We buy for a group of municipal parks departments and nurseries, under one framework contract let by tender. Their crews move crates, pots and soil by barrow, and we want a design for a radio-controlled, battery-electric tracked carrier with a flat deck.

1. Volume 300 a year. Target price 4,500 euros ex works, without handset and charger, which are bought separately.
2. Flat deck 1000 x 800 mm for 500 kg spread over it, its top no more than 500 mm above the ground for loading by hand.
3. An edge guard on all four sides, at least 120 mm above the deck, that comes off with hand tools for wide loads.
4. It passes a 950 mm gate, turns on the spot in a 1.5 m aisle, and clears 75 mm between the tracks.
5. No more than 250 kg empty, for our trailers.
6. 48 V, to suit the chargers in the depots. Rated drive power 1160 W in all, and 2.2 hours of driving on a charge.
7. At least 5 km/h on firm, level ground. Fully laden, it climbs and holds on loading ramps of 15 degrees, up to 5 m long.
8. A stop button on the machine halts it within 1 m, laden, on the level. If the radio signal is lost, it stops and holds by itself. With a flat battery it can be pushed.
9. It works in rain and mud.
10. Bearings, seals, fasteners, fuses and batteries have published standard sizes, because each depot tenders for its own spares. A worn track is changed with hand tools.
11. We expect a medium-sized machinery builder with welding, sheet-metal, machining and painting shops, and with outside suppliers for castings, forgings, mouldings, gears, heat treatment, rubber goods and electronics.

# The design

## What 720 kg asks of two tracks

The carrier comes to about 220 kg empty, so laden it weighs 720 × 9.81 = 7063 N. It stands on three rollers a side, 238 mm apart. The belt has a 60 mm pitch and the sprocket 10 teeth, so the pitch radius is 600 / 2π = 95.5 mm.

| Laden case | Needed at each sprocket | Available |
|---|---|---|
| Firm level, rolling drag taken as 5% | 353 / 2 × 0.0955 = 17 N·m | 31 N·m at 6 km/h |
| Climbing 15° | (1828 + 341) / 2 × 0.0955 = 104 N·m | 58 rated, 187 peak |
| Turning on the spot, friction 0.7 | 1257 × 0.0955 + 17 = 137 N·m | 187 peak |
| Holding on 15° | 1828 / 2 × 0.0955 = 87 N·m | 117 by the brake |

In a turn the end rollers, with two thirds of the weight, scrub sideways: 0.7 × 7063 × 2/3 × 0.238 = 784 N·m. Over the 624 mm between the tracks' middles that is 1257 N a track. Ramps and turns therefore run above the rated current, for a short time.

## Choices that set the layout

| Question | Chosen | Rejected, and why |
|---|---|---|
| Steering | One 580 W motor per track | One 1160 W motor with clutches: it cannot run the tracks in opposite directions without a second gear train |
| Reduction | Two spur stages | A worm near 33:1 loses about a third of the power and may lock, so a dead carrier could not be pushed |
| Rollers | Fixed axles | Sprung bogies add pivots and springs for a machine at walking pace; the price rules them out |
| Battery | Four lead-acid blocks, 4 × 13.5 = 54 kg | Lithium is lighter, but at 53 Ah the mass limit is met without it and it costs more; the running time may still call for it |

The four blocks stand side by side, 486 mm over all, between inner plates 488 mm apart. The motors lie behind them, back to back with 81 mm between. The electrics box sits above the motors. This puts the deck at 420 mm.

## From 3000 rpm to a walking pace

A single stage at this ratio, with a 12-tooth pinion of module 1.5, needs a wheel about 600 mm across. Two stages, 14/88 at module 1 and 12/64 at module 1.5, give 33.5:1 with the shafts in line over 108 mm.

- Rated torque: 1.85 N·m × 33.5 × 0.94 = 58 N·m. The driver's 45 A against the motor's 14 A gives 187 N·m peak.
- Speed: 3000 rpm gives 3.2 km/h. Field weakening to 5600 rpm gives 6.0 km/h.
- Pinions of 12 and 14 teeth would be undercut, so their teeth are shifted out by 0.4 module.

The sprocket overhangs its 6205 bearing by 84.5 mm. The peak pull of 187 / 0.0955 = 1958 N bends the 25 mm shaft with 165 N·m. At the bearing that is 108 MPa, or about 150 MPa with torsion, before belt preload and the notch at the bearing's shoulder; fatigue there is still to be worked out, and the keyed seat under the gear is still to be tested. The shaft is 42CrMo4.

The brake sits on the input shaft, where 3.5 N·m does the work of 117 N·m at the sprocket. A stronger one would rock a tall load. Its hand lever latches open for pushing.

## Wheels inside an endless belt

Posts from the deck to the outer plates would close a ring round each belt, so a track change would mean taking the deck off. So the 10 mm inner plate carries rollers and drive overhung, and the outer plate joins the axle ends and holds the idler's outer screw. I estimate 150 MPa in the inner plate, still to be tested. Stress goes with 1/t², so 6 mm would see about 420 MPa, more than S355 bears.

If one side's weight lands on one roller, its axle sees 3532 × 0.058 = 205 N·m at the plate. A 34 mm collar, drawn up by an M12 nut at 100 N·m, stays shut to about 220 N·m. Those 7% rest on an assumed thread friction, so the clamp force must be measured. The 17 mm bearing seat sees 3532 × 0.052 = 184 N·m, about 380 MPa: the 42CrMo4 must be quenched and tempered, and notch and fatigue worked out.

The idler slides 40 mm in slots that are open at the front. Two M12 screws push it out, and the axle nuts clamp it. At peak pull in reverse both runs load it: 2 × 1958 = 3.9 kN.

## Deck and guards

A 4 mm sheet lies on ribs 160 mm apart and two bearers, 40 × 20 × 3 tube. The deck overhangs the rear posts by 325 mm: 2452 N/m × 0.325² / 2 = 129 N·m, about 70 MPa of the 355 at which S355 yields. Four M8 bolts free the deck. Each rail is a bent tube on two feet that bolt to the deck's edge. Under the bare tube, loads lower than 127 mm at the ends or 154 mm at the sides could slide out, and the corners would be open. So a flat 1.5 mm panel is welded to the tube's inner side. It starts 6 mm above the deck, which lets rain run off, and reaches past the tube to the corners, where two panels leave a slit of 3 mm. The four panels weigh 6 kg and come off with their rails.

## Making 300 a year

| Pieces | Material | Process and what it asks |
|---|---|---|
| Inner and outer plates, deck sheet, deck tabs, battery tray | S355 | Laser, some folded; flat blanks |
| Cross members, bearers | S355 tube, 3 mm wall | Sawn, square ends |
| Posts, deck tubes, ribs, rails | S235 tube, 2 mm wall | Sawn, or bent for the rails; welded bushes stop bolts crushing the tube |
| Roller dishes, 3600 a year | S355, 4 mm | One press stroke; enough pieces to repay a simple tool |
| Roller hubs; roller and idler axles | S235; 42CrMo4 and C45 | Turned |
| Idlers, sprockets | Ductile iron | Sand-cast with 2° draft, then turned |
| Gear case halves | A356 | Sand-cast, 6 mm walls; 600 of each do not repay a die |
| Gears, pinion shafts, seal sleeves | 16MnCr5 | Turned, teeth hobbed, case-hardened, ground |
| Electrics box, lid; rail panels | DC01 | Laser and fold; the rail panels stay flat |

Tracks, motors, brakes, drivers, battery, bearings, seals and switches are bought.

## Power, and stopping without the processor

The battery feeds a 100 A fuse, a two-pole 63 A breaker and a contactor, then both drivers. Motor and brake leads rise through grommets in the box's floor, and no cable crosses a moving joint. The stop button's closed contact feeds the brakes, the contactor and the drivers' enable, so pressing it works without the processor. On loss of radio the board slows the motors, then closes the brakes.

## Assembly and service

1. Weld and coat the frames.
2. Press the bearings onto their shafts outside the case, so that no press force passes through a seated bearing. Build and fill the drives.
3. Bolt the drives to the inner plates; add sprockets, rollers, outer plates and idlers.
4. Lever the tracks on with the idlers back, then tension them.
5. Fit battery, box, deck and rails.

A motor comes off by four bolts with its gear case shut. The two small fuses in the box's wall are reached with the deck on, but the box's lid, and so the motors' plugs, need the deck off.

## Check against the brief

| Target | Verdict |
|---|---|
| 1000 × 800 deck | Met over the frame; the sheet on top is 992 × 792, with 946 × 746 clear between the rail feet |
| 500 kg | Bearers and roller axles bear a spread load by calculation; inner plates to be tested. Not for one small heavy spot |
| Deck height | Met, 420 mm |
| Guard 120 mm, removable | Met, 149 mm at the ends and 176 at the sides along the straight runs, and 123 or more where the panels meet at the corners; two bolts free each rail with its panel |
| 950 mm gate | Met, 832 mm over the tension lugs, before the covers, for which 59 mm a side remain |
| 1.5 m aisle | Met by calculation, sweeps 1.32 m about the middle rollers; more if the load sits far off centre |
| 75 mm clearance | Met, 89 mm |
| 250 kg | Met, about 220 kg before the covers, for which 30 remain |
| 48 V, 1160 W | Met, 4 × 12 V and 2 × 580 W; that the depots' chargers suit sealed lead-acid and the 10 A charge fuse is to be confirmed |
| 2.2 hours | Missed at steady rated load, which takes 28 × 2.2 = 62 Ah. On the level, laden all the way, it takes about 28 × 17 / 31 + 1.2 for brakes and controls = 17 A, to be tested: the battery allows at most 53 / 2.2 = 24 A on average, in practice nearer 16, as lead-acid gives about two thirds of its rated charge in so short a time, and both motors at rated load draw 28 A. So level driving fully laden lasts about 2.1 hours, a little short too; with every second trip empty the average is about 11 A. Question to the buyer: is level driving with empty trips back enough? If not, the battery must be a larger one in lithium, which is dearer, its fit and the depots' chargers to be checked. In lead it would weigh about 62 × 3/2 × 54 / 53 = 95 kg, 41 more, which makes 261 kg and breaks the mass limit |
| 5 km/h | Met by calculation, 6.0 km/h |
| 15° ramp, laden | Holding met, 117 against 87 N·m; climbing torque met, 104 against 187 N·m peak; motor heat on the climb to be tested |
| Stop in 1 m | To be tested: 2457 N / 720 kg = 3.4 m/s², 0.4 m before brake delay and rotor inertia |
| Stop on lost signal | To be tested |
| Pushed when flat | Provided for by the release levers; effort to be tested |
| Rain and mud | To be tested; the box has a gasket, but the battery space is open to the weather, and whether it needs a cover must be settled |
| Standard spares | Met for bearings (6002 to 6205), shaft seals (32 × 47 × 7, 15 × 26 × 7), ISO and DIN fasteners and small fuses (6.3 × 32); battery and main fuse sizes to be confirmed with suppliers |
| Track change | Provided for by the idler's travel, once the covers are unbolted; to be tested |
| 4,500 euros | Not costed, a priced parts list with labour is due before release; served by lead-acid blocks, fixed rollers, cut plate and tube, and sand castings |

The stop button is a latching red mushroom head on the yellow panel. Its contact opens positively, where a plain button's could stay shut if it welds. The head is 30 mm across, as a 40 mm one would crowd the charging plug. Its circuit is still to be worked out to ISO 13849-1: which performance level the risks ask for, and whether one contact and one contactor reach it.

Finger guards are missed. Each sprocket and idler needs a bolted cover that keeps fingers out of the belt's run-in both ways and still lets mud fall out. Still to be worked out are the inner side, where the plate leaves 27 mm open round the sprocket, the fit round the tension screws and over the idler's 40 mm of travel, and, by trial, the way out for mud.

Also open: the battery straps, 30 × 2 mm, need a kerb test, and thicker strip if they give way.

## Trapped fingers and the stop's circuit

The model that follows does not yet have the covers on sprockets and idlers. They and the proof of the stop's circuit hold up its release; a larger battery waits for the buyer's answer.

design.py (build123d, millimetres) builds the pieces and their assembly, and ends with product, the parts list, where each made piece names the folder of its shop programs. Its other words: bodies: what moves as one, the first standing still; joins: how the copies of a body hold; joints: a tree, each at 0 in the pose drawn; stops: copies that meet at the end of a range; couples: gears, screws, belts and cables; rolls: how it runs on the floor; cables: drawn only; order: each copy with the way it comes from, and how far; show: about six seconds of the product at work; along: threaded on before the wire is fixed; carries: the load of its use; yearly: how many are made in a year; spec: the ratings, loads, sizes and flows of such a product; drives: what moves each axis; tools: tool points with their payload. Part 1 of 4:

FILE: design.py
"""Remote-controlled tracked carrier: a 1000 x 800 flat deck on two rubber tracks, 500 kg.

x runs from the drive end to the idler end, y to the left, z up from the floor.
Wheels, plates and the parts of a drive are built with their z pointing outward from the carrier's middle.
"""
import math

from build123d import *


SIDES = {"right": -1, "left": 1}
BOTH = (-1, 1)
BASE = (Align.CENTER, Align.CENTER, Align.MIN)
TOP = (Align.CENTER, Align.CENTER, Align.MAX)
COARSE = {3: 0.5, 4: 0.7, 5: 0.8, 6: 1, 8: 1.25, 12: 1.75, 16: 2}  # thread pitches
CLEAR = {3: 3.4, 4: 4.5, 5: 5.5, 6: 6.6, 8: 9, 12: 13, 16: 17}  # clearance holes
CLINCH_HOLE = {3: 4.2, 4: 5.4, 5: 6.4, 6: 8.75}
WASHERS = {8: (16, 8.4, 1.6), 12: (24, 13, 2.5), 16: (30, 17, 3)}
SLIDE_FIT, TIGHT_FIT, SEAT_FIT = 0.03, 0.01, 0.02  # off a shaft that a part is pushed onto by hand; on an m5 seat; off a wheel's N7 bore
CASE_FIT, SEAT_FLOAT = 0.01, 0.5  # on the gear case's H7 bores, in which the outer rings slide; by which a wheel's second seat is deeper than its bearing
WHEEL_FIT, OUTPUT_FIT = 0.03, 0.05  # on the shafts under the intermediate and the output gear, which are warmed to 150 C at most and pressed on
END_FLOAT = 0.3  # between a shaft's bearings and the case's shoulders
LEAD_IN, SMALL_LEAD, EDGE_BREAK, CENTRE_DEPTH = 0.5, 0.3, 0.4, 3.5
BEARINGS = {6002: (15, 32, 9, 20.4), 6003: (17, 35, 10, 22.8), 6202: (15, 35, 11, 21.4), 6204: (20, 47, 14, 28.6), 6205: (25, 52, 15, 33.6)}  # bore, outside, width, inner ring

# Deck
DECK_L, DECK_W, DECK_Z = 1000, 800, 420
DECK_T, DECK_INSET = 4, 4
DECK_TUBE, BEARER_W, TUBE_WALL, HEAVY_WALL, TUBE_INSIDE_R = 20, 40, 2, 3, 0.5  # bearers and cross members have the heavy wall
FRAME_Z = DECK_Z - DECK_T - DECK_TUBE / 2
UNDER_DECK = DECK_Z - DECK_T - DECK_TUBE
RIBS, RIB_STEP = 5, 160
RIB_X = [(k - RIBS // 2) * RIB_STEP for k in range(RIBS)]
TAB_T, TAB_H, TAB_BOLT_Z = 4, 34, 379  # tabs that tie the deck to its posts
BUSH_D, BUSH_WALL, BUSH_PLAY = {6: 10, 8: 12}, 1.5, 0.2  # welded into the tubes and dressed flush, so that bolts don't crush them
BUSH_BEVEL = {TUBE_WALL: 1.2, HEAVY_WALL: 1.8}

# Rails
RAIL_D, RAIL_WALL, RAIL_BEND, RAIL_INSET = 22, 2, 55, 14
SIDE_RAIL_SPAN, SIDE_RAIL_H = 880, 165
END_RAIL_SPAN, END_RAIL_H = 680, 138
FOOT_L, FOOT_T, FOOT_TOP, FOOT_DROP, FOOT_CORNER = 78, 4, 27, 25, 8
FOOT_SLOT, FOOT_ROUND = (28, 8.5), 2
FOOT_VENT = 4  # vents the rail in welding
FOOT_SECTION = [(-FOOT_T / 2, -FOOT_DROP), (-FOOT_T / 2, FOOT_T / 2), (FOOT_TOP, FOOT_T / 2)]
RAIL_PANEL_T, RAIL_PANEL_Z, RAIL_PANEL_IN = 1.5, 6, RAIL_INSET + RAIL_D / 2 + 0.1  # thickness, lower edge above the deck, outer face from the deck's edge
SIDE_PANEL, END_PANEL = (940, 40), (750, 15)  # length, radius of the upper corners; the side panels end just short of the end ones

# Track, 120 x 60 x 36
TRACK_W, TRACK_PITCH, TRACK_LINKS, TRACK_Y = 120, 60, 36, 312
BELT_T, CORD_DEPTH, TREAD_H = 11, 3, 14  # the cords lie CORD_DEPTH under the running face
TREAD = [(-24, 60), (-24, 37), (0, 11), (23, 11), (23, 29), (13, 29), (4, 40), (4, 60)]
HORN_H, HORN_FOOT, HORN_TIP = 25, (32, 11.5, 25), (12, 13, 18)  # length, inner and outer face
SIPES, SIPE_STEP, SIPE_FIRST, SIPE_DEPTH, MOULD_LINE = 5, 8, 18, 1.2, 0.8
CORE_H, CORE_TOP, CORE_FLANK, CORE_ROUND = 8, 26, 20, 6  # the drive bars between the horns
POCKET_W, POCKET_DEPTH = 22, 6  # the sprocket's teeth reach past the cords into blind pockets between the bars

# Axes
SPROCKET_X, SPROCKET_Z, SPROCKET_TEETH = -374, 217, 10
SPROCKET_PITCH_R = SPROCKET_TEETH * TRACK_PITCH / (2 * math.pi)
IDLER_X, IDLER_Z, IDLER_R, IDLER_TRAVEL = 349, 193, 108, 40
ROLLER_R, ROLLER_FIRST, ROLLER_STEP = 78, -264, 238
ROLLER_X = [ROLLER_FIRST + k * ROLLER_STEP for k in range(3)]
ROLLER_Z = TREAD_H + BELT_T + ROLLER_R

# Track frames
PLATE_GAP, INNER_T, OUTER_T = 116, 10, 4  # the inner plate carries rollers and drive overhung
INNER_Y = TRACK_Y - PLATE_GAP / 2 - INNER_T
OUTER_Y = TRACK_Y + PLATE_GAP / 2
PLATE_LOW, PLATE_TOP, PLATE_END, PLATE_NOSE_R = 89, 282, 384, 65
PLATE_CHIN = [(320, PLATE_LOW), (PLATE_END, 170)]
PLATE_HEEL_X, PLATE_BROW = -332, [(PLATE_END, 240), (358, PLATE_TOP)]
SPARE_HOLES, SPARE_D = [(-131, 146), (120, 146)], 18
UPPER_HOLES, UPPER_D = [(-86, 224), (74, 224)], 12
OUTER_TAIL_X, OUTER_TAIL_R = -305, 39
OUTER_BEND, OUTER_FLANGE, OUTER_RELIEF = 4, 19, 4
LOW_FLANGE, HIGH_FLANGE = (-298, 105, 168), (190, PLATE_END, 236)  # from x, to x, top
LUG_X, LUG_T, LUG_L, LUG_H, STUD_OFFSET = 268, 6, 42, 38, 12
EYE_D, EYE_T, EYE_NECK, EYE_REACH, STUD_L = 32, 15, 16, 22, 160

# Chassis
FRAME_TUBE, CROSS_TOP, POST_Y = 30, 272, 200
REAR_X, FRONT_X = -175, 300
BEARER_Y = POST_Y + 2
TAB_Y = POST_Y + FRAME_TUBE / 2 + WASHERS[8][2]  # a washer, taken as thick as it fits, makes up what the two weldments stray

# Rollers and idlers
DISH_T, DISH_RIM, DISH_ROOT, DISH_FLAT_R, DISH_SLOPE, DISH_BEND = 4, 46, 12, 31, 22, 12
HUB_D, HUB_L, HUB_COLLAR, HUB_BORE = 44, 104, 48, 30
DISH_BORE = HUB_D + 0.3
ROLLER_THREADS, ROLLER_SLEEVE_D, AXLE_COLLAR, AXLE_STEP = (29, 23.5), 22, 34, 22
IDLER_RIM_W, IDLER_RIM_R, IDLER_WEB, IDLER_HUB_D, IDLER_HUB_L, IDLER_BORE = 20, 94, 10, 64, 64, 40
IDLER_HOLES, IDLER_HOLE_D, IDLER_HOLE_R, IDLER_TURN = 6, 38, 64, 30
IDLER_THREADS, IDLER_SLEEVE_D = (45, 39), 28
AXLE_SHOULDER = PLATE_GAP / 2 - 0.5  # short of the plate, so that the nut clamps the bearings
SAND_DRAFT, CAST_STOCK, RIM_STOCK = 2, 2, 1.8

# Sprocket
TOOTH_W, TOOTH_PLAY, TOOTH_ROUND, GAP_ROUND = 18, 2.5, 4, 8
TOOTH_TIP_R = SPROCKET_PITCH_R - CORD_DEPTH + POCKET_DEPTH - 1
TOOTH_ROOT_R = SPROCKET_PITCH_R - CORD_DEPTH - CORE_H  # the drive bars seat in the roots
RING_R, RING_INNER_R, RING_W, SPROCKET_WEB = 66, 58, 32, 10
SPROCKET_HUB_D, SPROCKET_HUB_L, SPOKES, SPOKE_W = 46, 44, 5, 14

# Drive. Places along a shaft count outward from the seam of the gear case
SEAM_Y, GASKET_T, GASKET = 170, 0.5, 0.45  # the gaskets as cut, and as squeezed
FAST_M, FAST_TEETH, FAST_WHEEL, SLOW_M, SLOW_TEETH, SLOW_WHEEL = 1, 14, 88, 1.5, 12, 64
SHIFT, BACKLASH = 0.4, 0.08  # the pinions' teeth are shifted out, and the wheels' as far in
MIDDLE_X = SLOW_M * (SLOW_WHEEL + SLOW_TEETH) / 2
INPUT_X = MIDDLE_X + FAST_M * (FAST_WHEEL + FAST_TEETH) / 2
MOTOR_X = SPROCKET_X + INPUT_X
RATIO = FAST_WHEEL / FAST_TEETH * SLOW_WHEEL / SLOW_TEETH
CASE_R, CASE_WALL, CASE_DRAFT, BLEND = 57, 6, 2, 2
WHEEL_ROOM_R, WHEEL_ROOM = 51.5, 3  # milled round the output gear and beside its faces, whatever the core's shift
OUTER_FACE, OUTER_FLOOR, NECK_R, NECK_BORE_R, SPIGOT_D = 29, 23, 46, 30, 54
NECK_FACE = INNER_Y - SEAM_Y
SPIGOT_FACE = NECK_FACE + INNER_T + 3
INNER_FLOOR, INNER_BACK, MOTOR_FACE, CUP_FLOOR, CUP_R, CONE_R = -32, -38, -57, -50, 46, 44
BEARING_BOSS_R = 23
BOSS_R, BOSS_ROW, BOSS_H, BOSS_L, RIB_R = 6, 62, 10, 30, 9
RIB_SCREWS = [(INPUT_X + BOSS_ROW * math.cos(math.radians(45)), s * BOSS_ROW * math.sin(math.radians(45))) for s in BOTH]
SEAM_SCREWS = [(-BOSS_ROW, 0), *[(x, s * BOSS_ROW) for s in BOTH for x in (0, 78)]]
CASE_SCREWS = SEAM_SCREWS + RIB_SCREWS
CASE_DOWELS = [(39, s * BOSS_ROW) for s in BOTH]
PLUG_X, PLUG_Z, PLUG_FACE, PLUG_PAD, PLUG_SEAT_D, PLUG_THREAD = 58, -18, 60, 38, 15, 10
PLUG_RING = (13.5, 10.2, 1)
LEVEL_HOLES, LEVEL_FACE, LEVEL_PAD_R = [(56, s * 32) for s in BOTH], OUTER_FACE + 3, 9  # the lower one fills and shows the oil's level, the upper one breathes
NECK_PCD, CAP_PCD, BRAKE_PCD = 72, 64, 72
CAP_D, CAP_T, CAP_RIM, CAP_GROOVE, CAP_DISH, CAP_SCREWS = 86, 3, 4, (48, 80), 40, 10
TAIL_BEARING_AT, NECK_BEARING_AT, OUTPUT_SEAL_AT, OUTPUT_SEAL_D, OUTPUT_WEB_D = -53, 50, 74, 47, 44
MIDDLE_BEARINGS_AT, MIDDLE_RELIEF_D, SHIM = (-41, 12), 27, (21, 15.1, 2)
INPUT_BEARING_AT, INPUT_SEAL_AT, INPUT_SEAL_D, SEAL_W = 12, 21.5, 26, 7
FAST_AT, FAST_W, SLOW_AT, SLOW_W = -28, 13, -11, 20
OUTPUT_D, OUTPUT_STEP, OUTPUT_WAIST, OUTPUT_COLLAR, OUTPUT_END = 25, 24, 22, 32, 193
WAIST_AT = (FAST_AT - 2, FAST_AT + FAST_W + 0.5)  # where the intermediate gear runs past the output shaft
SLEEVE_D, SLEEVE_NECK, GUARD_T, GUARD_GAP = 32, 36, 3, 1  # the sleeve's collar and flange make a labyrinth with the spigot, ahead of the seal
O_RING, O_RING_RECESS = 1.5, (27.4, 2.1)  # seals the sleeve on the shaft: squeezed 20%, filled 70%
SPROCKET_AT = TRACK_Y - SEAM_Y
THICK_WASHER = (40, 17, 6)
NUT_AT = SPROCKET_AT + SPROCKET_HUB_L / 2 + THICK_WASHER[2]
OUTPUT_THREAD = SPROCKET_AT + SPROCKET_HUB_L / 2 - 1
PIN_AT, PIN_HOLE = NUT_AT + 15.5, 4
SOCKET_D, SOCKET_FROM, SOCKET_TO, SOCKET_DEPTH = 20, -55, -40, 12
SOCKET_KEYWAY_L, SOCKET_ROOF, SOCKET_CORNER = 11, 9, 1.5  # a blind keyway, milled from the mouth; its roof and round corners keep the motor's key in its seat
FRICTION_T = 2
BRAKE_AT, MOTOR_AT = OUTER_FACE + FRICTION_T, MOTOR_FACE - GASKET
HUB_AT, BRAKE_HUB, BRAKE_BORE = BRAKE_AT - 1, (22, 18), 12  # the hub's hexagon and length
INPUT_WAIST, INPUT_COLLAR, INPUT_COLLAR_AT, INPUT_END = 12, 18, 4, HUB_AT + BRAKE_HUB[1] + 3
# Keys to DIN 6885: width, height, length, depth in the shaft, depth in the hub
KEYS = {"wheel": (8, 7, 18, 4, 3.3), "sprocket": (8, 7, 40, 4, 3.3), "middle": (5, 5, 12, 3, 2.3), "brake": (4, 4, 14, 2.5, 1.8), "motor": (4, 4, 10, 2.5, 1.8)}
KEY_AT = {"wheel": SLOW_AT + SLOW_W / 2, "sprocket": SPROCKET_AT, "middle": FAST_AT + FAST_W / 2, "brake": HUB_AT + BRAKE_HUB[1] / 2, "motor": SOCKET_FROM + 5.5}
CLIPS = {OUTPUT_D: (23.9, 1.2, 1.3), BRAKE_BORE: (11.5, 1, 1.1)}  # DIN 471 by shaft: the groove's diameter, the ring's thickness, the groove's width

# Motor and brake, as bought
MOTOR_D, MOTOR_BODY_L, MOTOR_COVER_L, MOTOR_AIR_D, MOTOR_PILOT, MOTOR_SHAFT = 112, 60, 12, 62, 50, 12
MOTOR_BARREL, MOTOR_FLANGE_L, MOTOR_RIB_W, MOTOR_RIB_ANGLES = 106, 5, 3, (12, 21)  # the ribs lie to both sides of each tie
MOTOR_TIE_R, MOTOR_TIE_D, MOTOR_TIE_L, MOTOR_OUTLET, HALL_OFFSET = 57, 12, 66, 64, 9.5
MOTOR_WATTS, MOTOR_RPM, MOTOR_TOP_RPM, MOTOR_AMPS, DRIVER_AMPS, GEAR_YIELD = 580, 3000, 5600, 14, 45, 0.94
BRAKE_D, BRAKE_L, BRAKE_DISC, BRAKE_ARMATURE, BRAKE_ROOM, BRAKE_LEAD_AT, BRAKE_LEAD_ANGLE = 87, 36.3, 6, 5, 28, 22, 60
RELEASE_L, RELEASE_W, RELEASE_T, RELEASE_ANGLE, RELEASE_SWING = 72, 12, 3, -60, 30

# Battery: four blocks side by side
BLOCK, BLOCK_STEP, BLOCK_X = (223, 120, 175), 122, -43
POLE_X, POLE_Y, POLE_D, POLE_H = 85, 32, 16, 6
FUSE, FUSE_REACH, FUSE_LEAD = (26, 22, 18), 26, (46, 26)  # the main fuse stands on the plus pole; where its lead leaves
TRAY_Z, TRAY_T, TRAY_TOP, TRAY_LIP, MAT_T, DRAIN_D = 128, 3, 200, 32, 3, 10
TRAY_X = (BLOCK_X - BLOCK[0] / 2 - 1, BLOCK_X + BLOCK[0] / 2 + 1)
BLOCK_Z = TRAY_Z + TRAY_T + MAT_T
BLOCK_TOP = BLOCK_Z + BLOCK[2]
STRAP_W, STRAP_T, STRAP_FOOT = 30, 2, 30
PAD_L, PAD_T, PAD_FITTED = 210, 6, 4  # the straps shut the blocks in; foam under them takes up the blocks' tolerance
STRAP_Z = BLOCK_TOP + PAD_FITTED
STRAP_BOLT_X = (REAR_X, TRAY_X[1] + 21)

# Panel box
BOX_X, BOX_W, BOX_Z, BOX_T, BOX_CORNER_GAP = (-442, REAR_X - FRAME_TUBE / 2), 446, (300, 391), 2, 0.5
FLOOR_Z = BOX_Z[0] + BOX_T
PANEL_Z, METER_Y, CHARGE_Y, STOP_Y, START_Y, BREAKER_Y = 344, 32, -17, -50, -88, -160
METER_WINDOW, BREAKER_NOSE, BREAKER_SCREW = (45.4, 26.4), (45, 36), 27
BUTTON_D, CHARGE_D = 22, 18
LID_T, LID_DROP, LID_SCREW_Y, LID_SCREW_Z = 1.5, 13, 112, 384
LID_EAVE, LID_PLAY, LID_TAB = 4, 2.5, (16, 20)  # the lid laps over all four walls
FOAM_T, FOAM_FITTED, FOAM_LAP = 3, 2, 6  # the lid's gasket as cut and as squeezed, and how far it reaches inside the walls
LID_Z = BOX_Z[1] + FOAM_FITTED
BOX_BOLT_Z = (335, 360)
BREAKER_L, BREAKER_DEPTH, BRACKET_T, BRACKET_W, BRACKET_SPAN = 78, 50, 1.5, 30, 70
DRIVER, DRIVER_Y, DRIVER_SCREW, SOCKET_Z = (110, 80, 45), 148, 62, 29
DRIVER_SOCKETS = {"power": (-41, 16, 9), "phase": (0, 14, 14), "hall": (19, 17, 7), "signal": (40, 14, 7)}  # place, width, height
PLUG_L, PLUG_IN, PLUG_GRIP = 14, 6, 0.06
SMALL_FUSE_X, CHARGE_FUSE_X, HOLDER_Z, HOLDER_D, HOLDER_DEPTH = -394, -422, 367, 16, 40  # screw-cap fuse holders in the left wall
RESISTOR_AT, RESISTOR, RESISTOR_SCREW = (-402, 52), (16, 50, 16), 31
CONTACTOR_AT, CONTACTOR, CONTACTOR_SCREW, CONTACTOR_STUD = (-372, 40), (36, 44, 48), 28, 12
MINUS_AT, MINUS_H = (-358, -36), 42
BOARD_AT, BOARD, BOARD_T, BOARD_HOLES, STANDOFF_L = (-391, 150), (80, 110), 1.6, (70, 100), 10
BOARD_Z = BOX_Z[0] + STANDOFF_L
BOARD_PLUGS = {"supply": (25, -44), "meter": (-25, -44), "stop": (-15, -44), "start": (-5, -44), "contactor": (32, -28), "right": (32, -8), "left": (32, 12), "travel": (32, 27), "steer": (32, 38),
               "right brake": (5, -44), "left brake": (15, -44)}
RECEIVER_AT, RECEIVER, AERIAL_X = (-290, 372), (45, 12, 26), -228
BATTERY_LEAD_X, BATTERY_LEAD_Y, BATTERY_LEAD_Z, GLAND_D = -110, 20, 323, 16
MOTOR_LEAD_Y = SEAM_Y + MOTOR_AT - MOTOR_BODY_L - MOTOR_COVER_L / 2
MAIN_LEAD, PHASE_LEAD, HALL_LEAD, BRAKE_LEAD = 7, 9, 5, 3.5
GROMMET_HOLE, GROMMET_D, GROMMET_LIP = 32, 38, 2
WEEP_D, WEEP_HOLES = 3, [(BOX_X[0] + 12, s * (BOX_W / 2 - 12)) for s in BOTH]


def circle_of(count, diameter, start=0, centre=0):
    """Evenly spaced places on a bolt circle whose centre lies on x."""
    return [(centre + diameter / 2 * math.cos(a), diameter / 2 * math.sin(a)) for a in (math.radians(start + 360 * k / count) for k in range(count))]


NECK_SCREWS = circle_of(4, NECK_PCD, 45)
CAP_HOLES = circle_of(CAP_SCREWS, CAP_PCD)
MOTOR_TIES = circle_of(4, 2 * MOTOR_TIE_R, 45)
MOTOR_SCREWS = circle_of(4, 2 * MOTOR_TIE_R, 45, INPUT_X)
BRAKE_SCREWS = circle_of(3, BRAKE_PCD, 0, INPUT_X)


def shaft_outline(start, steps, lead=LEAD_IN):
    """(radius, z) along a stepped shaft; steps are (diameter, end), and every outer corner has a lead-in."""
    points, sizes = [], [0, *[d for d, _ in steps], 0]
    for before, (d, end), after in zip(sizes, steps, sizes[2:]):
        first, last = (2 * lead if not other else 0 if d - other < 0.2 else (d - other) / 2 if d - other < 1.2 else lead for other in (before, after))
        points += [(d / 2 - first, start), (d / 2, start + first), (d / 2, end - last), (d / 2 - last, end)]
        start = end
    return list(dict.fromkeys(points))


def solid_outline(outline):
    return [(0, outline[0][1]), *outline, (0, outline[-1][1])]


def ring_outline(outside, bore, start, end, lead=EDGE_BREAK):
    o, i = outside / 2, bore / 2
    return [(i + lead, start), (o - lead, start), (o, start + lead), (o, end - lead), (o - lead, end), (i + lead, end), (i, end - lead), (i, start + lead)]


def bored(diameter, start, end, places=((0, 0),)):
    """The room of holes along z, to be subtracted."""
    with BuildPart(mode=Mode.PRIVATE) as room:
        with Locations(*[(x, y, (start + end) / 2) for x, y in places]):
            Cylinder(diameter / 2, abs(end - start))
    return room.part


def blind_holes(diameter, core, face, depth, deeper, places):
    """The room of tapped or reamed holes whose core is drilled deeper; the sign of depth is the way in."""
    floor = face + depth + math.copysign(deeper, depth)
    outline = [(diameter / 2, face), (diameter / 2, face + depth), (core / 2, face + depth), (core / 2, floor), (0, floor + math.copysign(0.3 * core, depth)), (0, face)]
    with BuildPart(mode=Mode.PRIVATE) as room:
        with Locations(*places):
            add(revolved(outline))
    return room.part


def tapped(size, face, depth, places):
    return blind_holes(size, size - COARSE[size], face, depth, 2 * COARSE[size], places)


def revolved(outline):
    """A piece turned about z from an outline of (radius, z)."""
    with BuildPart(mode=Mode.PRIVATE) as piece:
        with BuildSketch(Plane.XZ):
            Polygon(*outline, align=None)
        revolve(axis=Axis.Z)
    return piece.part


def centre_hole(end):
    return revolved([(0, end), (CENTRE_DEPTH * math.tan(math.radians(30)), end), (0, end - CENTRE_DEPTH)])


def folded_section(corners, thickness, radius):
    """The section of a folded strip whose middle runs through corners, with that inside radius."""
    with BuildSketch(mode=Mode.PRIVATE) as section:
        with BuildLine():
            FilletPolyline(*corners, radius=radius + thickness / 2)
            offset(amount=thickness / 2, side=Side.BOTH, kind=Kind.INTERSECTION)
        make_face()
        for end, before in ((corners[0], corners[1]), (corners[-1], corners[-2])):
            way = (Vector(end) - Vector(before)).normalized()
            with Locations(Vector(end) + way * thickness):
                Rectangle(2 * thickness, 2 * thickness, mode=Mode.SUBTRACT)
    return section.sketch


# ---------------------------------------------------------------- deck and rails

def square_tube(length, width, height, wall=TUBE_WALL, holes=(), upright_holes=(), upright_bolt=8):
    """A length of tube along x with bevelled holes for bushes; holes run along y, upright holes along z."""
    with BuildPart() as tube:
        with BuildSketch(Plane.YZ):
            RectangleRounded(width, height, TUBE_INSIDE_R + wall)
            RectangleRounded(width - 2 * wall, height - 2 * wall, TUBE_INSIDE_R, mode=Mode.SUBTRACT)
        extrude(amount=length / 2, both=True)
        for places, bolt, depth, turn in ((holes, 8, width, 90), (upright_holes, upright_bolt, height, 0)):
            r = (BUSH_D[bolt] + BUSH_PLAY) / 2
            for x in places:
                with Locations(*[Location((x, 0, 0), (turn + side, 0, 0)) * Pos(0, 0, depth / 2) for side in (0, 180)]):
                    CounterSinkHole(r, r + BUSH_BEVEL[wall], depth / 2, 90)
    return tube.part


POST_L = UNDER_DECK - CROSS_TOP
POST_Z = CROSS_TOP + POST_L / 2
OUTER_RIB_L = DECK_W / 2 - DECK_TUBE - BEARER_Y - BEARER_W / 2
TUBES = {
    "deck_end_tube": dict(length=DECK_W, width=DECK_TUBE, height=DECK_TUBE, holes=[s * END_RAIL_SPAN / 2 for s in BOTH]),
    "deck_side_tube": dict(length=DECK_L - 2 * DECK_TUBE, width=DECK_TUBE, height=DECK_TUBE, holes=[s * SIDE_RAIL_SPAN / 2 for s in BOTH]),
    "deck_bearer": dict(length=DECK_L - 2 * DECK_TUBE, width=BEARER_W, height=DECK_TUBE, wall=HEAVY_WALL),
    "inner_rib": dict(length=2 * BEARER_Y - BEARER_W, width=BEARER_W, height=DECK_TUBE),
    "outer_rib": dict(length=OUTER_RIB_L, width=DECK_TUBE, height=DECK_TUBE),
    "front_cross_member": dict(length=2 * INNER_Y, width=FRAME_TUBE, height=FRAME_TUBE, wall=HEAVY_WALL),
    "rear_cross_member": dict(length=2 * INNER_Y, width=FRAME_TUBE, height=FRAME_TUBE, wall=HEAVY_WALL, upright_holes=[s * BLOCK_STEP for s in BOTH]),
    "front_post": dict(length=POST_L, width=FRAME_TUBE, height=FRAME_TUBE, holes=[TAB_BOLT_Z - POST_Z]),
    "rear_post": dict(length=POST_L, width=FRAME_TUBE, height=FRAME_TUBE, holes=[TAB_BOLT_Z - POST_Z], upright_holes=[z - POST_Z for z in BOX_BOLT_Z], upright_bolt=6),
}
BUSHES = {"rail_bush": (8, DECK_TUBE), "frame_bush": (8, FRAME_TUBE), "box_bush": (6, FRAME_TUBE)}  # bolt, length


def bush(bolt, length):
    with BuildPart() as tube:
        with BuildSketch():
            Circle(BUSH_D[bolt] / 2)
            Circle(BUSH_D[bolt] / 2 - BUSH_WALL, mode=Mode.SUBTRACT)
        extrude(amount=length)
    return tube.part


def make_rail_bush():
    return bush(*BUSHES["rail_bush"])


def make_frame_bush():
    return bush(*BUSHES["frame_bush"])


def make_box_bush():
    return bush(*BUSHES["box_bush"])


def make_deck_end_tube():
    return square_tube(**TUBES["deck_end_tube"])


def make_deck_side_tube():
    return square_tube(**TUBES["deck_side_tube"])


def make_deck_bearer():
    return square_tube(**TUBES["deck_bearer"])


def make_inner_rib():
    return square_tube(**TUBES["inner_rib"])


def make_outer_rib():
    return square_tube(**TUBES["outer_rib"])


def make_front_cross_member():
    return square_tube(**TUBES["front_cross_member"])


def make_rear_cross_member():
    return square_tube(**TUBES["rear_cross_member"])


def make_front_post():
    return square_tube(**TUBES["front_post"])


def make_rear_post():
    return square_tube(**TUBES["rear_post"])


def make_deck_sheet():
    with BuildPart() as sheet:
        with BuildSketch():
            RectangleRounded(DECK_L - 2 * DECK_INSET, DECK_W - 2 * DECK_INSET, 2)
        extrude(amount=DECK_T)
    return sheet.part


def make_deck_tab():
    with BuildPart() as tab:
        with BuildSketch() as face:
            Rectangle(FRAME_TUBE, TAB_H, align=(Align.CENTER, Align.MAX))
            fillet(face.vertices().group_by(Axis.Y)[0], 5)
            with Locations((0, TAB_BOLT_Z - UNDER_DECK)):
                Circle(CLEAR[8] / 2, mode=Mode.SUBTRACT)
        extrude(amount=TAB_T)
    return tab.part


def rail(span, height):
    """An inverted U that stands on its two feet."""
    with BuildPart() as hoop:
        with BuildLine(Plane.XZ):
            FilletPolyline((-span / 2, 0), (-span / 2, height - FOOT_T), (span / 2, height - FOOT_T), (span / 2, 0), radius=RAIL_BEND)
        with BuildSketch():
            with Locations((-span / 2, 0)):
                Circle(RAIL_D / 2)
                Circle(RAIL_D / 2 - RAIL_WALL, mode=Mode.SUBTRACT)
        sweep()
    return hoop.part


def make_side_rail():
    return rail(SIDE_RAIL_SPAN, SIDE_RAIL_H)


def make_end_rail():
    return rail(END_RAIL_SPAN, END_RAIL_H)


def rail_panel(length, corner, rail_height):
    """Closes a rail from just above the deck up to the middle of its tube."""
    with BuildPart() as panel:
        with BuildSketch() as face:
            Rectangle(length, rail_height - RAIL_PANEL_Z, align=(Align.CENTER, Align.MIN))
            fillet(face.vertices().group_by(Axis.Y)[-1], corner)
        extrude(amount=RAIL_PANEL_T)
    return panel.part


def make_side_panel():
    return rail_panel(*SIDE_PANEL, SIDE_RAIL_H)


def make_end_panel():
    return rail_panel(*END_PANEL, END_RAIL_H)


def make_rail_foot():
    """Wraps the deck's edge, which runs along x; the deck lies toward +y and below z = 0."""
    with BuildPart() as foot:
        with BuildSketch(Plane.YZ):
            add(folded_section(FOOT_SECTION, FOOT_T, FOOT_T))
        extrude(amount=FOOT_L / 2, both=True)
        chamfer(foot.edges().filter_by(Axis.Z).group_by(Axis.Y)[-1], FOOT_CORNER)
        fillet(foot.edges().filter_by(Axis.Y).group_by(Axis.Z)[0], FOOT_ROUND)
        with BuildSketch(Plane.XZ):
            with Locations((0, FRAME_Z - DECK_Z)):
                SlotOverall(*FOOT_SLOT)
        extrude(amount=FOOT_T, mode=Mode.SUBTRACT)
        add(bored(FOOT_VENT, 0, FOOT_T, [(0, RAIL_INSET)]), mode=Mode.SUBTRACT)
    return foot.part


# ---------------------------------------------------------------- track frames

def track_plate_holes():
    """The openings that the inner and outer plates share."""
    with BuildSketch(mode=Mode.PRIVATE) as holes:
        with Locations(*[(x, ROLLER_Z) for x in ROLLER_X]):
            Circle(CLEAR[12] / 2)
        with Locations(*SPARE_HOLES):
            Circle(SPARE_D / 2)
        SlotCenterPoint((PLATE_END, IDLER_Z), (IDLER_X - IDLER_TRAVEL + (CLEAR[16] - 16) / 2, IDLER_Z), CLEAR[16])
    return holes.sketch


def make_inner_plate():
    heel = math.atan2(PLATE_LOW - SPROCKET_Z, PLATE_HEEL_X - SPROCKET_X) - math.acos(PLATE_NOSE_R / math.dist((PLATE_HEEL_X, PLATE_LOW), (SPROCKET_X, SPROCKET_Z)))
    tangent = (SPROCKET_X + PLATE_NOSE_R * math.cos(heel), SPROCKET_Z + PLATE_NOSE_R * math.sin(heel))
    with BuildPart() as plate:
        with BuildSketch() as face:
            with BuildLine():
                Polyline(tangent, (PLATE_HEEL_X, PLATE_LOW), *PLATE_CHIN, *PLATE_BROW, (SPROCKET_X, PLATE_TOP))
                ThreePointArc((SPROCKET_X, PLATE_TOP), (SPROCKET_X - PLATE_NOSE_R, SPROCKET_Z), tangent)
            make_face()
            fillet(face.vertices().filter_by(lambda v: v.X > SPROCKET_X + 1), 15)
            add(track_plate_holes(), mode=Mode.SUBTRACT)
            with Locations(*UPPER_HOLES):
                Circle(UPPER_D / 2, mode=Mode.SUBTRACT)
            with Locations((SPROCKET_X, SPROCKET_Z)):
                Circle(SPIGOT_D / 2 + 0.25, mode=Mode.SUBTRACT)
                with Locations(*NECK_SCREWS):
                    Circle(CLEAR[8] / 2, mode=Mode.SUBTRACT)
        extrude(amount=INNER_T)
    return plate.part


def outer_plate_web():
    """The flat part of an outer plate, up to where its two flanges begin to bend."""
    low, high = (top - OUTER_BEND - OUTER_T for _, _, top in (LOW_FLANGE, HIGH_FLANGE))
    root, step = OUTER_TAIL_X + OUTER_TAIL_R, LOW_FLANGE[1]
    under = low - OUTER_RELIEF / 2
    with BuildSketch(mode=Mode.PRIVATE) as web:
        with BuildLine():
            Polyline((OUTER_TAIL_X, under - OUTER_TAIL_R), (OUTER_TAIL_X, PLATE_LOW), *PLATE_CHIN, (PLATE_END, high), (HIGH_FLANGE[0], high),
                     (step + OUTER_RELIEF, low), (root, low), (root, under))
            RadiusArc((OUTER_TAIL_X, under - OUTER_TAIL_R), (root, under), OUTER_TAIL_R)
        make_face()
        fillet(web.vertices().filter_by(lambda v: (v.X, v.Y) in [(OUTER_TAIL_X, PLATE_LOW), *PLATE_CHIN, (step + OUTER_RELIEF, low)]), 8)
        add(track_plate_holes(), mode=Mode.SUBTRACT)
    return web.sketch


def make_right_outer_plate():
    with BuildPart() as plate:
        extrude(outer_plate_web(), amount=OUTER_T, dir=(0, 0, 1))
        for start, end, top in (LOW_FLANGE, HIGH_FLANGE):
            with BuildSketch(Plane.YZ.offset(start)):
                with Locations((top - OUTER_BEND - OUTER_T, OUTER_T + OUTER_BEND)):
                    Circle(OUTER_BEND + OUTER_T)
                    Circle(OUTER_BEND, mode=Mode.SUBTRACT)
                    Rectangle(OUTER_FLANGE, OUTER_FLANGE, align=(Align.MIN, Align.MAX), mode=Mode.INTERSECT)
                with Locations((top, OUTER_T + OUTER_BEND)):
                    Rectangle(OUTER_T, OUTER_FLANGE - OUTER_T - OUTER_BEND, align=(Align.MAX, Align.MIN))
            extrude(amount=end - start)
    return plate.part


def make_left_outer_plate():
    with BuildPart() as plate:
        add(make_right_outer_plate())
        mirror(about=Plane.XZ, mode=Mode.REPLACE)
    return plate.part


def make_tension_lug():
    """Stands on a plate with its edge y = 0."""
    with BuildPart() as lug:
        with BuildSketch() as face:
            Rectangle(LUG_H, LUG_L, align=(Align.CENTER, Align.MIN))
            fillet(face.vertices().group_by(Axis.Y)[-1], 3)
            with Locations((0, STUD_OFFSET)):
                Circle(CLEAR[12] / 2, mode=Mode.SUBTRACT)
        extrude(amount=LUG_T)
    return lug.part


def make_tension_eye():
    with BuildPart() as eye:
        with BuildSketch() as face:
            Circle(EYE_D / 2)
            Rectangle(EYE_REACH, EYE_NECK, align=(Align.MAX, Align.CENTER))
            fillet(face.vertices().filter_by(lambda v: -EYE_D / 2 < v.X < 0), 8)
            Circle(CLEAR[16] / 2, mode=Mode.SUBTRACT)
        extrude(amount=EYE_T)
    return eye.part


# ---------------------------------------------------------------- track, rollers, idler and sprocket

TRACK_WHEELS = [(SPROCKET_X, SPROCKET_Z, SPROCKET_PITCH_R), (ROLLER_X[0], ROLLER_Z, ROLLER_R + CORD_DEPTH), (ROLLER_X[-1], ROLLER_Z, ROLLER_R + CORD_DEPTH),
                (IDLER_X, IDLER_Z, IDLER_R + CORE_H + CORD_DEPTH)]


def track_line(out=0):
    """The loop round the wheels, that far outside the cords; it starts behind the sprocket and runs down."""
    def rim(wheel, angle):
        return (wheel[0] + (wheel[2] + out) * math.cos(angle), wheel[1] + (wheel[2] + out) * math.sin(angle))

    edges, angle = [], math.pi
    for a, b in zip(TRACK_WHEELS, TRACK_WHEELS[1:] + TRACK_WHEELS[:1]):
        leave = math.atan2(b[1] - a[1], b[0] - a[0]) - math.acos((a[2] - b[2]) / math.dist(a[:2], b[:2]))
        leave = angle + (leave - angle) % math.tau
        edges += [Edge.make_three_point_arc(rim(a, angle), rim(a, (angle + leave) / 2), rim(a, leave)), Edge.make_line(rim(a, leave), rim(b, leave))]
        angle = leave
    return Wire([*edges, Edge.make_three_point_arc(*[rim(TRACK_WHEELS[0], t) for t in (angle, (angle + 3 * math.pi) / 2, 3 * math.pi)])])


def drive_bar(top, height):
    """The section of a drive bar, or of the sprocket's gap for it: its top lies on y = 0, and it widens toward +y."""
    foot = top / 2 + height * math.tan(math.radians(CORE_FLANK))
    with BuildSketch(mode=Mode.PRIVATE) as section:
        Polygon((-top / 2, 0), (top / 2, 0), (foot, height), (-foot, height), align=None)
    return section.sketch


def track_band(inner, outer):
    return Face(track_line(outer), [track_line(inner)])


def make_track():
    inside, outside = -CORD_DEPTH, BELT_T - CORD_DEPTH
    with BuildPart() as link:  # x along the belt, y across it, z outward
        with BuildSketch(Plane.XY.offset(outside - 4)):
            Polygon(*TREAD, align=None)
        extrude(amount=TREAD_H + 4, taper=7)
        with BuildSketch(Plane.YZ):
            with Locations(*[(SIPE_FIRST + k * SIPE_STEP, outside + TREAD_H) for k in range(SIPES)]):
                RegularPolygon(SIPE_DEPTH, 4)
        extrude(amount=TRACK_PITCH / 2, both=True, mode=Mode.SUBTRACT)
        for z, (length, inner, outer) in ((inside + 1, HORN_FOOT), (inside - HORN_H, HORN_TIP)):
            with BuildSketch(Plane.XY.offset(z)):
                with Locations((0, inner)):
                    Rectangle(length, outer - inner, align=(Align.CENTER, Align.MIN))
        loft()
        mirror(about=Plane.XZ)
        with BuildSketch(Plane.XZ) as bar:
            with Locations((0, inside - CORE_H)):
                add(drive_bar(CORE_TOP, CORE_H + POCKET_DEPTH + 1))
            fillet(bar.vertices().group_by(Axis.Y)[0], CORE_ROUND)
        extrude(amount=HORN_TIP[1], both=True)
    cords = track_line()  # with no sag, and 0.3% longer than 36 pitches

    def station(k):
        along = cords % (k / TRACK_LINKS)
        return Plane(cords @ (k / TRACK_LINKS), x_dir=along, z_dir=along.cross(Vector(0, 0, 1)))

    with BuildPart() as track:
        extrude(track_band(inside, outside), amount=TRACK_W / 2, both=True)
        extrude(track_band(inside - 1, inside + POCKET_DEPTH), amount=POCKET_W / 2, both=True, mode=Mode.SUBTRACT)
        for s in BOTH:  # the mould's lines: one along each edge, and one across the tread
            extrude(Pos(0, 0, s * TRACK_W / 2) * track_band(2 - MOULD_LINE, 2 + MOULD_LINE), amount=MOULD_LINE, both=True, mode=Mode.SUBTRACT)
        with Locations(station(TRACK_LINKS - 0.5).offset(outside)):
            Cylinder(MOULD_LINE, TRACK_W - 2, rotation=(90, 0, 0))
        with Locations(*[station(k) for k in range(TRACK_LINKS)]):
            add(link.part)
        Box(2 * DECK_L, DECK_Z, 2 * TRACK_W, align=(Align.CENTER, Align.MAX, Align.CENTER), mode=Mode.SUBTRACT)  # the tread lies flat on the floor
    return track.part


def dish_face(depth=0, rim=DISH_RIM, start=0):
    """The section of what a dish's convex face encloses, or a face that far inside it."""
    slope = math.radians(DISH_SLOPE)
    knee = (DISH_FLAT_R - depth * math.tan(slope / 2), DISH_ROOT + depth)
    shoulder = (ROLLER_R - depth, knee[1] + (ROLLER_R - depth - knee[0]) * math.tan(slope))
    with BuildSketch(mode=Mode.PRIVATE) as face:
        Polygon((start, knee[1]), knee, shoulder, (shoulder[0], rim), (start, rim), align=None)
        for corner in (knee, shoulder):
            fillet(face.vertices().sort_by_distance((*corner, 0))[0], DISH_BEND - depth)
    return face.sketch


def make_roller_dish():
    with BuildPart() as dish:
        with BuildSketch(Plane.XZ):
            add(dish_face(start=DISH_BORE / 2))
            add(dish_face(DISH_T), mode=Mode.SUBTRACT)
        revolve(axis=Axis.Z)
    return dish.part


def bearing_seats(length, bore, bearing):
    """(radius, z) through a hub with a bearing at each end. The first seats on its shoulder, the second on the distance tube alone."""
    _, outside, width, _ = BEARINGS[bearing]
    r, end = (outside - SEAT_FIT) / 2, length / 2
    first, second = ([(bore / 2, s * (end - depth)), (r, s * (end - depth)), (r, s * (end - 0.6)), (r + 0.6, s * end)] for s, depth in zip(BOTH, (width, width + SEAT_FLOAT)))
    return first[::-1] + second


HUB_OUTSIDE = shaft_outline(-HUB_L / 2, [(HUB_D, -DISH_ROOT), (HUB_COLLAR, DISH_ROOT), (HUB_D, HUB_L / 2)])
HUB_INSIDE = bearing_seats(HUB_L, HUB_BORE, 6003)


def make_roller_hub():
    return revolved(HUB_OUTSIDE + HUB_INSIDE[::-1])


# A roller's axle stands out from the inner plate, on a collar that takes its moment.
ROLLER_AXLE = shaft_outline(-PLATE_GAP / 2 - ROLLER_THREADS[0], [
    (12, -PLATE_GAP / 2), (AXLE_COLLAR, -HUB_L / 2 - 1.5), (AXLE_STEP, -HUB_L / 2), (BEARINGS[6003][0] - 0.01, AXLE_SHOULDER), (12, AXLE_SHOULDER + ROLLER_THREADS[1])])
IDLER_AXLE = shaft_outline(-AXLE_SHOULDER - IDLER_THREADS[0], [(16, -AXLE_SHOULDER), (BEARINGS[6204][0] - 0.01, AXLE_SHOULDER), (16, AXLE_SHOULDER + IDLER_THREADS[1])])
SLEEVES = {  # outside, bore, length
    "roller_distance_tube": (ROLLER_SLEEVE_D, 18, HUB_L - 2 * BEARINGS[6003][2]),
    "roller_spacer": (ROLLER_SLEEVE_D, 18, (PLATE_GAP - HUB_L) / 2),
    "idler_distance_tube": (IDLER_SLEEVE_D, 21, IDLER_HUB_L - 2 * BEARINGS[6204][2]),
    "idler_spacer": (IDLER_SLEEVE_D, 21, (PLATE_GAP - IDLER_HUB_L) / 2),
}


def sleeve(outside, bore, length):
    return revolved(ring_outline(outside, bore, 0, length))


def axle(outline):
    with BuildPart() as rod:
        add(revolved(solid_outline(outline)))
        add(centre_hole(outline[-1][1]), mode=Mode.SUBTRACT)
    return rod.part


def make_roller_axle():
    return axle(ROLLER_AXLE)


def make_roller_distance_tube():
    return sleeve(*SLEEVES["roller_distance_tube"])


def make_roller_spacer():
    return sleeve(*SLEEVES["roller_spacer"])


def make_idler_axle():
    return axle(IDLER_AXLE)


def make_idler_distance_tube():
    return sleeve(*SLEEVES["idler_distance_tube"])


def make_idler_spacer():
    return sleeve(*SLEEVES["idler_spacer"])


def cast_wheel_section(hub_d, hub_l, web, rim_inner, rim_outer, rim_w):
    """Hub, web and rim of a sand-cast wheel, drafted from its middle plane, with filleted roots."""
    lean = math.tan(math.radians(SAND_DRAFT))
    half = [(0, hub_l / 2), (hub_d / 2 - lean * (hub_l - web) / 2, hub_l / 2), (hub_d / 2, web / 2), (rim_inner, web / 2),
            (rim_inner + lean * (rim_w - web) / 2, rim_w / 2), (rim_outer - lean * rim_w / 2, rim_w / 2)]
    with BuildSketch(mode=Mode.PRIVATE) as section:
        Polygon(*[(r, -z) for r, z in half], (rim_outer, 0), *half[::-1], align=None)
        fillet(section.vertices().filter_by(lambda v: abs(abs(v.Y) - web / 2) < 0.01), 3)
        fillet(section.vertices().filter_by(lambda v: abs(abs(v.Y) - rim_w / 2) < 0.01 and v.X > rim_inner), 1.5)
    return section.sketch


def drafted_windows(outline, web):
    """Openings through a cast web, which widen both ways from the parting."""
    with BuildPart(mode=Mode.PRIVATE) as windows:
        for face in outline.faces():
            extrude(face, amount=web / 2 + 0.5, taper=-SAND_DRAFT)
        mirror(about=Plane.XY)
    return windows.part


def idler_casting():
    with BuildSketch() as holes:
        with PolarLocations(IDLER_HOLE_R, IDLER_HOLES):
            Circle(IDLER_HOLE_D / 2)
    with BuildPart(mode=Mode.PRIVATE) as casting:
        with BuildSketch(Plane.XZ):
            add(cast_wheel_section(IDLER_HUB_D, IDLER_HUB_L + 2 * CAST_STOCK, IDLER_WEB, IDLER_RIM_R, IDLER_R + RIM_STOCK, IDLER_RIM_W))
        revolve(axis=Axis.Z)
        add(drafted_windows(holes.sketch, IDLER_WEB), mode=Mode.SUBTRACT)
    return casting.part


IDLER_INSIDE = bearing_seats(IDLER_HUB_L, IDLER_BORE, 6204)


def make_idler():
    with BuildPart() as idler:
        add(idler_casting())
        Cylinder(IDLER_R, IDLER_HUB_L, mode=Mode.INTERSECT)
        add(revolved(solid_outline(IDLER_INSIDE)), mode=Mode.SUBTRACT)
    return idler.part


def keyed_bore(diameter, key, start, end, lead=LEAD_IN):
    """The room of a hub's bore, with lead-ins and a keyway toward +x."""
    width, _, _, _, depth = KEYS[key]
    r = diameter / 2
    with BuildPart(mode=Mode.PRIVATE) as room:
        add(revolved(solid_outline([(r + lead, start), (r, start + lead), (r, end - lead), (r + lead, end)])))
        with Locations((0, 0, start)):
            Box(r + depth, width, end - start, align=(Align.MIN, Align.CENTER, Align.MIN))
    return room.part

def sprocket_casting():
    with BuildSketch() as teeth:
        Circle(TOOTH_TIP_R + RIM_STOCK)
        with PolarLocations(TOOTH_ROOT_R, SPROCKET_TEETH):
            add(drive_bar(CORE_TOP + 2 * TOOTH_PLAY, TOOTH_TIP_R), rotation=-90, mode=Mode.SUBTRACT)
        fillet(teeth.vertices().filter_by(lambda v: math.hypot(v.X, v.Y) > TOOTH_TIP_R), TOOTH_ROUND)
        fillet(teeth.vertices().filter_by(lambda v: math.hypot(v.X, v.Y) < SPROCKET_PITCH_R - CORE_H), GAP_ROUND)
    with BuildSketch() as windows:
        Circle(RING_INNER_R - 4)
        Circle(SPROCKET_HUB_D / 2 + 4, mode=Mode.SUBTRACT)
        with PolarLocations(0, SPOKES):
            Rectangle(RING_R, SPOKE_W, align=(Align.MIN, Align.CENTER), mode=Mode.SUBTRACT)
        fillet(windows.vertices(), 5)
    with BuildPart(mode=Mode.PRIVATE) as casting:
        extrude(teeth.sketch, amount=TOOTH_W / 2)
        draft(casting.faces().filter_by(Plane.XY, reverse=True), Plane.XY, SAND_DRAFT)
        mirror(about=Plane.XY)
        Cylinder(RING_R - 3, TOOTH_W, mode=Mode.SUBTRACT)
        with BuildSketch(Plane.XZ):
            add(cast_wheel_section(SPROCKET_HUB_D, SPROCKET_HUB_L + 2 * CAST_STOCK, SPROCKET_WEB, RING_INNER_R, RING_R, RING_W))
        revolve(axis=Axis.Z)
        fillet(casting.edges().filter_by(GeomType.CIRCLE).filter_by(lambda e: abs(e.radius - RING_R) < 1 and abs(abs(e.arc_center.Z) - TOOTH_W / 2) < 0.01), 3)
        add(drafted_windows(windows.sketch, SPROCKET_WEB), mode=Mode.SUBTRACT)
    return casting.part


def make_sprocket():
    with BuildPart() as sprocket:
        add(sprocket_casting())
        Cylinder(TOOTH_TIP_R, SPROCKET_HUB_L, mode=Mode.INTERSECT)
        add(keyed_bore(OUTPUT_D, "sprocket", -SPROCKET_HUB_L / 2, SPROCKET_HUB_L / 2), mode=Mode.SUBTRACT)
    return sprocket.part


# ---------------------------------------------------------------- gearing

def gear_face(module, teeth, shift):
    """Involute teeth of 20 degrees, one of them on +x."""
    pressure, pitch = math.radians(20), module * teeth / 2
    base, tip, root = pitch * math.cos(pressure), pitch + (1 + shift) * module, pitch - (1.25 - shift) * module
    half = ((math.pi / 2 + 2 * shift * math.tan(pressure)) * module - BACKLASH) / (2 * pitch) + math.tan(pressure) - pressure

    def flank(r, side):
        roll = math.acos(min(base / r, 1))
        angle = half - math.tan(roll) + roll
        return (r * math.cos(angle), side * r * math.sin(angle))

    low = max(base, root - 0.1)
    with BuildSketch(mode=Mode.PRIVATE) as tooth:
        with BuildLine():
            for side in BOTH:
                ThreePointArc(*[flank(r, side) for r in (low, (low + tip) / 2, tip)])
            ThreePointArc(flank(tip, -1), (tip, 0), flank(tip, 1))
            Polyline(flank(low, 1), flank(root - 0.5, 1), flank(root - 0.5, -1), flank(low, -1))
        make_face()
    with BuildSketch(mode=Mode.PRIVATE) as gear:
        Circle(root)
        with PolarLocations(0, teeth):
            add(tooth.sketch)
    return gear.sketch


def tip_diameter(module, teeth, shift):
    return module * (teeth + 2 + 2 * shift)


def gear_wheel(module, teeth, width, bore, key):
    with BuildPart() as wheel:
        extrude(Rot(0, 0, 180 / teeth) * gear_face(module, teeth, -SHIFT), amount=width, dir=(0, 0, 1))  # a gap lies toward its pinion
        add(keyed_bore(bore, key, 0, width), mode=Mode.SUBTRACT)
    return wheel.part


def make_output_gear():
    return gear_wheel(SLOW_M, SLOW_WHEEL, SLOW_W, OUTPUT_D, "wheel")


def make_intermediate_gear():
    return gear_wheel(FAST_M, FAST_WHEEL, FAST_W, BEARINGS[6202][0], "middle")


def key_seat(key, diameter):
    """Where a key lies on a shaft along z: on the floor of its keyway, toward +x."""
    return Plane((diameter / 2 - KEYS[key][3], 0, KEY_AT[key]), x_dir=(0, 0, 1), z_dir=(1, 0, 0))


def make_key(key):
    width, height, length, _, _ = KEYS[key]
    with BuildPart(mode=Mode.PRIVATE) as piece:
        with BuildSketch():
            SlotOverall(length, width)
        extrude(amount=height)
    return piece.part


def gaps_of(module, teeth, start, end):
    """What the hob takes out of a pinion that is cut on its shaft."""
    with BuildPart(mode=Mode.PRIVATE) as gaps:
        with BuildSketch(Plane.XY.offset(start)):
            Circle(tip_diameter(module, teeth, SHIFT))
            add(gear_face(module, teeth, SHIFT), mode=Mode.SUBTRACT)
        extrude(amount=end - start)
    return gaps.part


SLOW_PINION = (FAST_AT + FAST_W, SLOW_AT + SLOW_W + 1)
FAST_PINION = (FAST_AT, FAST_AT + FAST_W + 1)
OUTPUT_SHAFT = shaft_outline(TAIL_BEARING_AT, [
    (BEARINGS[6204][0] + TIGHT_FIT, TAIL_BEARING_AT + BEARINGS[6204][2]), (OUTPUT_STEP, WAIST_AT[1]), (OUTPUT_D + OUTPUT_FIT, SLOW_AT + SLOW_W), (OUTPUT_COLLAR, NECK_BEARING_AT),
    (OUTPUT_D + TIGHT_FIT, NECK_BEARING_AT + BEARINGS[6205][2]), (OUTPUT_D - SLIDE_FIT, OUTPUT_THREAD), (16, OUTPUT_END)])
MIDDLE_SHAFT = shaft_outline(MIDDLE_BEARINGS_AT[0], [
    (BEARINGS[6202][0] + TIGHT_FIT, FAST_AT), (BEARINGS[6202][0] + WHEEL_FIT, SLOW_PINION[0]), (tip_diameter(SLOW_M, SLOW_TEETH, SHIFT), SLOW_PINION[1]),
    (BEARINGS[6202][0] + TIGHT_FIT, MIDDLE_BEARINGS_AT[1] + BEARINGS[6202][2])], SMALL_LEAD)
INPUT_SHAFT = shaft_outline(SOCKET_FROM, [
    (SOCKET_D, SOCKET_TO), (INPUT_WAIST, FAST_PINION[0]), (tip_diameter(FAST_M, FAST_TEETH, SHIFT), FAST_PINION[1]), (INPUT_WAIST, INPUT_COLLAR_AT), (INPUT_COLLAR, INPUT_BEARING_AT),
    (BEARINGS[6002][0] + TIGHT_FIT, HUB_AT), (BRAKE_BORE - SLIDE_FIT, INPUT_END)], SMALL_LEAD)
OUTPUT_CLIP = (SLOW_AT - CLIPS[OUTPUT_D][2], SLOW_AT)
BRAKE_CLIP = (HUB_AT + BRAKE_HUB[1], HUB_AT + BRAKE_HUB[1] + CLIPS[BRAKE_BORE][2])


def groove(diameter, start, end):
    """The room of a groove round a shaft."""
    return revolved(ring_outline(OUTPUT_COLLAR, diameter, start, end, 0)[::2])


def make_output_shaft():
    with BuildPart() as shaft:
        add(revolved(solid_outline(OUTPUT_SHAFT)))
        add([groove(OUTPUT_WAIST, *WAIST_AT), groove(CLIPS[OUTPUT_D][0], *OUTPUT_CLIP)], mode=Mode.SUBTRACT)
        for key in ("wheel", "sprocket"):
            add(key_seat(key, OUTPUT_D) * make_key(key), mode=Mode.SUBTRACT)
        with Locations((0, 0, PIN_AT)):
            Cylinder(PIN_HOLE / 2, OUTPUT_D, rotation=(0, 90, 0), mode=Mode.SUBTRACT)
        add(centre_hole(OUTPUT_END), mode=Mode.SUBTRACT)
    return shaft.part


def make_intermediate_shaft():
    with BuildPart() as shaft:
        add(revolved(solid_outline(MIDDLE_SHAFT)))
        add(gaps_of(SLOW_M, SLOW_TEETH, *SLOW_PINION), mode=Mode.SUBTRACT)
        add(key_seat("middle", BEARINGS[6202][0]) * make_key("middle"), mode=Mode.SUBTRACT)
    return shaft.part


def make_input_shaft():
    with BuildPart() as shaft:
        add(revolved(solid_outline(INPUT_SHAFT)))
        add(gaps_of(FAST_M, FAST_TEETH, *FAST_PINION), mode=Mode.SUBTRACT)
        add(groove(CLIPS[BRAKE_BORE][0], *BRAKE_CLIP), mode=Mode.SUBTRACT)
        r = MOTOR_SHAFT / 2
        add(revolved(solid_outline([(r + LEAD_IN, SOCKET_FROM), (r, SOCKET_FROM + LEAD_IN), (r, SOCKET_FROM + SOCKET_DEPTH)])), mode=Mode.SUBTRACT)
        with BuildSketch(Plane.XY.offset(SOCKET_FROM)):
            RectangleRounded(SOCKET_ROOF, KEYS["motor"][0], SOCKET_CORNER, align=(Align.MIN, Align.CENTER))
        extrude(amount=SOCKET_KEYWAY_L, mode=Mode.SUBTRACT)
        add(key_seat("brake", BRAKE_BORE) * make_key("brake"), mode=Mode.SUBTRACT)
        add(centre_hole(INPUT_END), mode=Mode.SUBTRACT)
    return shaft.part


SLEEVE_AT, SLEEVE_TO = NECK_BEARING_AT + BEARINGS[6205][2], SPROCKET_AT - SPROCKET_HUB_L / 2
GUARD_AT = (OUTPUT_SEAL_AT + SEAL_W + GUARD_GAP, SPIGOT_FACE + GUARD_GAP)
SLEEVE_OUTSIDE = shaft_outline(SLEEVE_AT, [(SLEEVE_D, GUARD_AT[0]), (OUTPUT_SEAL_D - GUARD_GAP, GUARD_AT[1]), (SPIGOT_D - GUARD_GAP, GUARD_AT[1] + GUARD_T), (SLEEVE_NECK, SLEEVE_TO)], EDGE_BREAK)


def make_seal_sleeve():
    with BuildPart() as piece:
        add(revolved(solid_outline(SLEEVE_OUTSIDE)))
        add(seat(OUTPUT_AXIS, OUTPUT_D, SLEEVE_TO, SLEEVE_AT, EDGE_BREAK), mode=Mode.SUBTRACT)
        add(seat(OUTPUT_AXIS, O_RING_RECESS[0], SLEEVE_AT, SLEEVE_AT + O_RING_RECESS[1], SMALL_LEAD), mode=Mode.SUBTRACT)
    return piece.part


# ---------------------------------------------------------------- gear case

def drafted(radius, start, end, places=None, end_radius=None):
    """A round boss at each place, or without places the case's oval; it narrows from start to end by the draft."""
    taper = CASE_DRAFT if end_radius is None else math.degrees(math.atan((radius - end_radius) / abs(end - start)))
    with BuildPart(mode=Mode.PRIVATE) as body:
        for place in places or [None]:
            with BuildSketch(Plane.XY.offset(start)):
                with Locations(place or (INPUT_X / 2, 0)):
                    Circle(radius) if place else SlotCenterToCenter(INPUT_X, 2 * radius)
            extrude(amount=end - start, taper=taper)
    return body.part


def off_middle(x, y):
    """The way from the line of the shafts to a place on the case's wall."""
    return Vector(x - min(max(x, 0), INPUT_X), y).normalized()


def lug_faces(radius, places):
    """Round lugs at those places, which run back into the case's wall."""
    with BuildSketch(mode=Mode.PRIVATE) as faces:
        for x, y in places:
            SlotCenterPoint(Vector(x, y) - off_middle(x, y) * BOSS_R, (x, y), 2 * radius)
    return faces.sketch


def case_lugs(radius, start, end, places):
    with BuildPart(mode=Mode.PRIVATE) as body:
        for place in places:
            loft([Pos(0, 0, z) * lug_faces(radius - abs(z - start) * math.tan(math.radians(CASE_DRAFT)), [place]) for z in (start, end)], ruled=True)
    return body.part


def upright(edges):
    return edges.filter_by(lambda e: e.bounding_box().size.Z > 1)


OUTPUT_AXIS, MIDDLE_AXIS, INPUT_AXIS = [(0, 0)], [(MIDDLE_X, 0)], [(INPUT_X, 0)]


def outer_case_outside():
    with BuildPart(mode=Mode.PRIVATE) as body:
        add(drafted(CASE_R, 0, OUTER_FACE))
        fillet(body.edges().group_by(Axis.Z)[-1], 3)
        add(drafted(NECK_R, OUTER_FACE, NECK_FACE, OUTPUT_AXIS))
        add(drafted(LEVEL_PAD_R, OUTER_FACE, LEVEL_FACE, LEVEL_HOLES))
        fillet(body.edges().filter_by(GeomType.CIRCLE).filter_by(lambda e: round(e.radius, 2) in (NECK_R, LEVEL_PAD_R)), BLEND)
        add(case_lugs(BOSS_R + 0.5, 0, BOSS_H, CASE_SCREWS + CASE_DOWELS))
        fillet(upright(body.edges(Select.NEW)), BLEND)
    return body.part
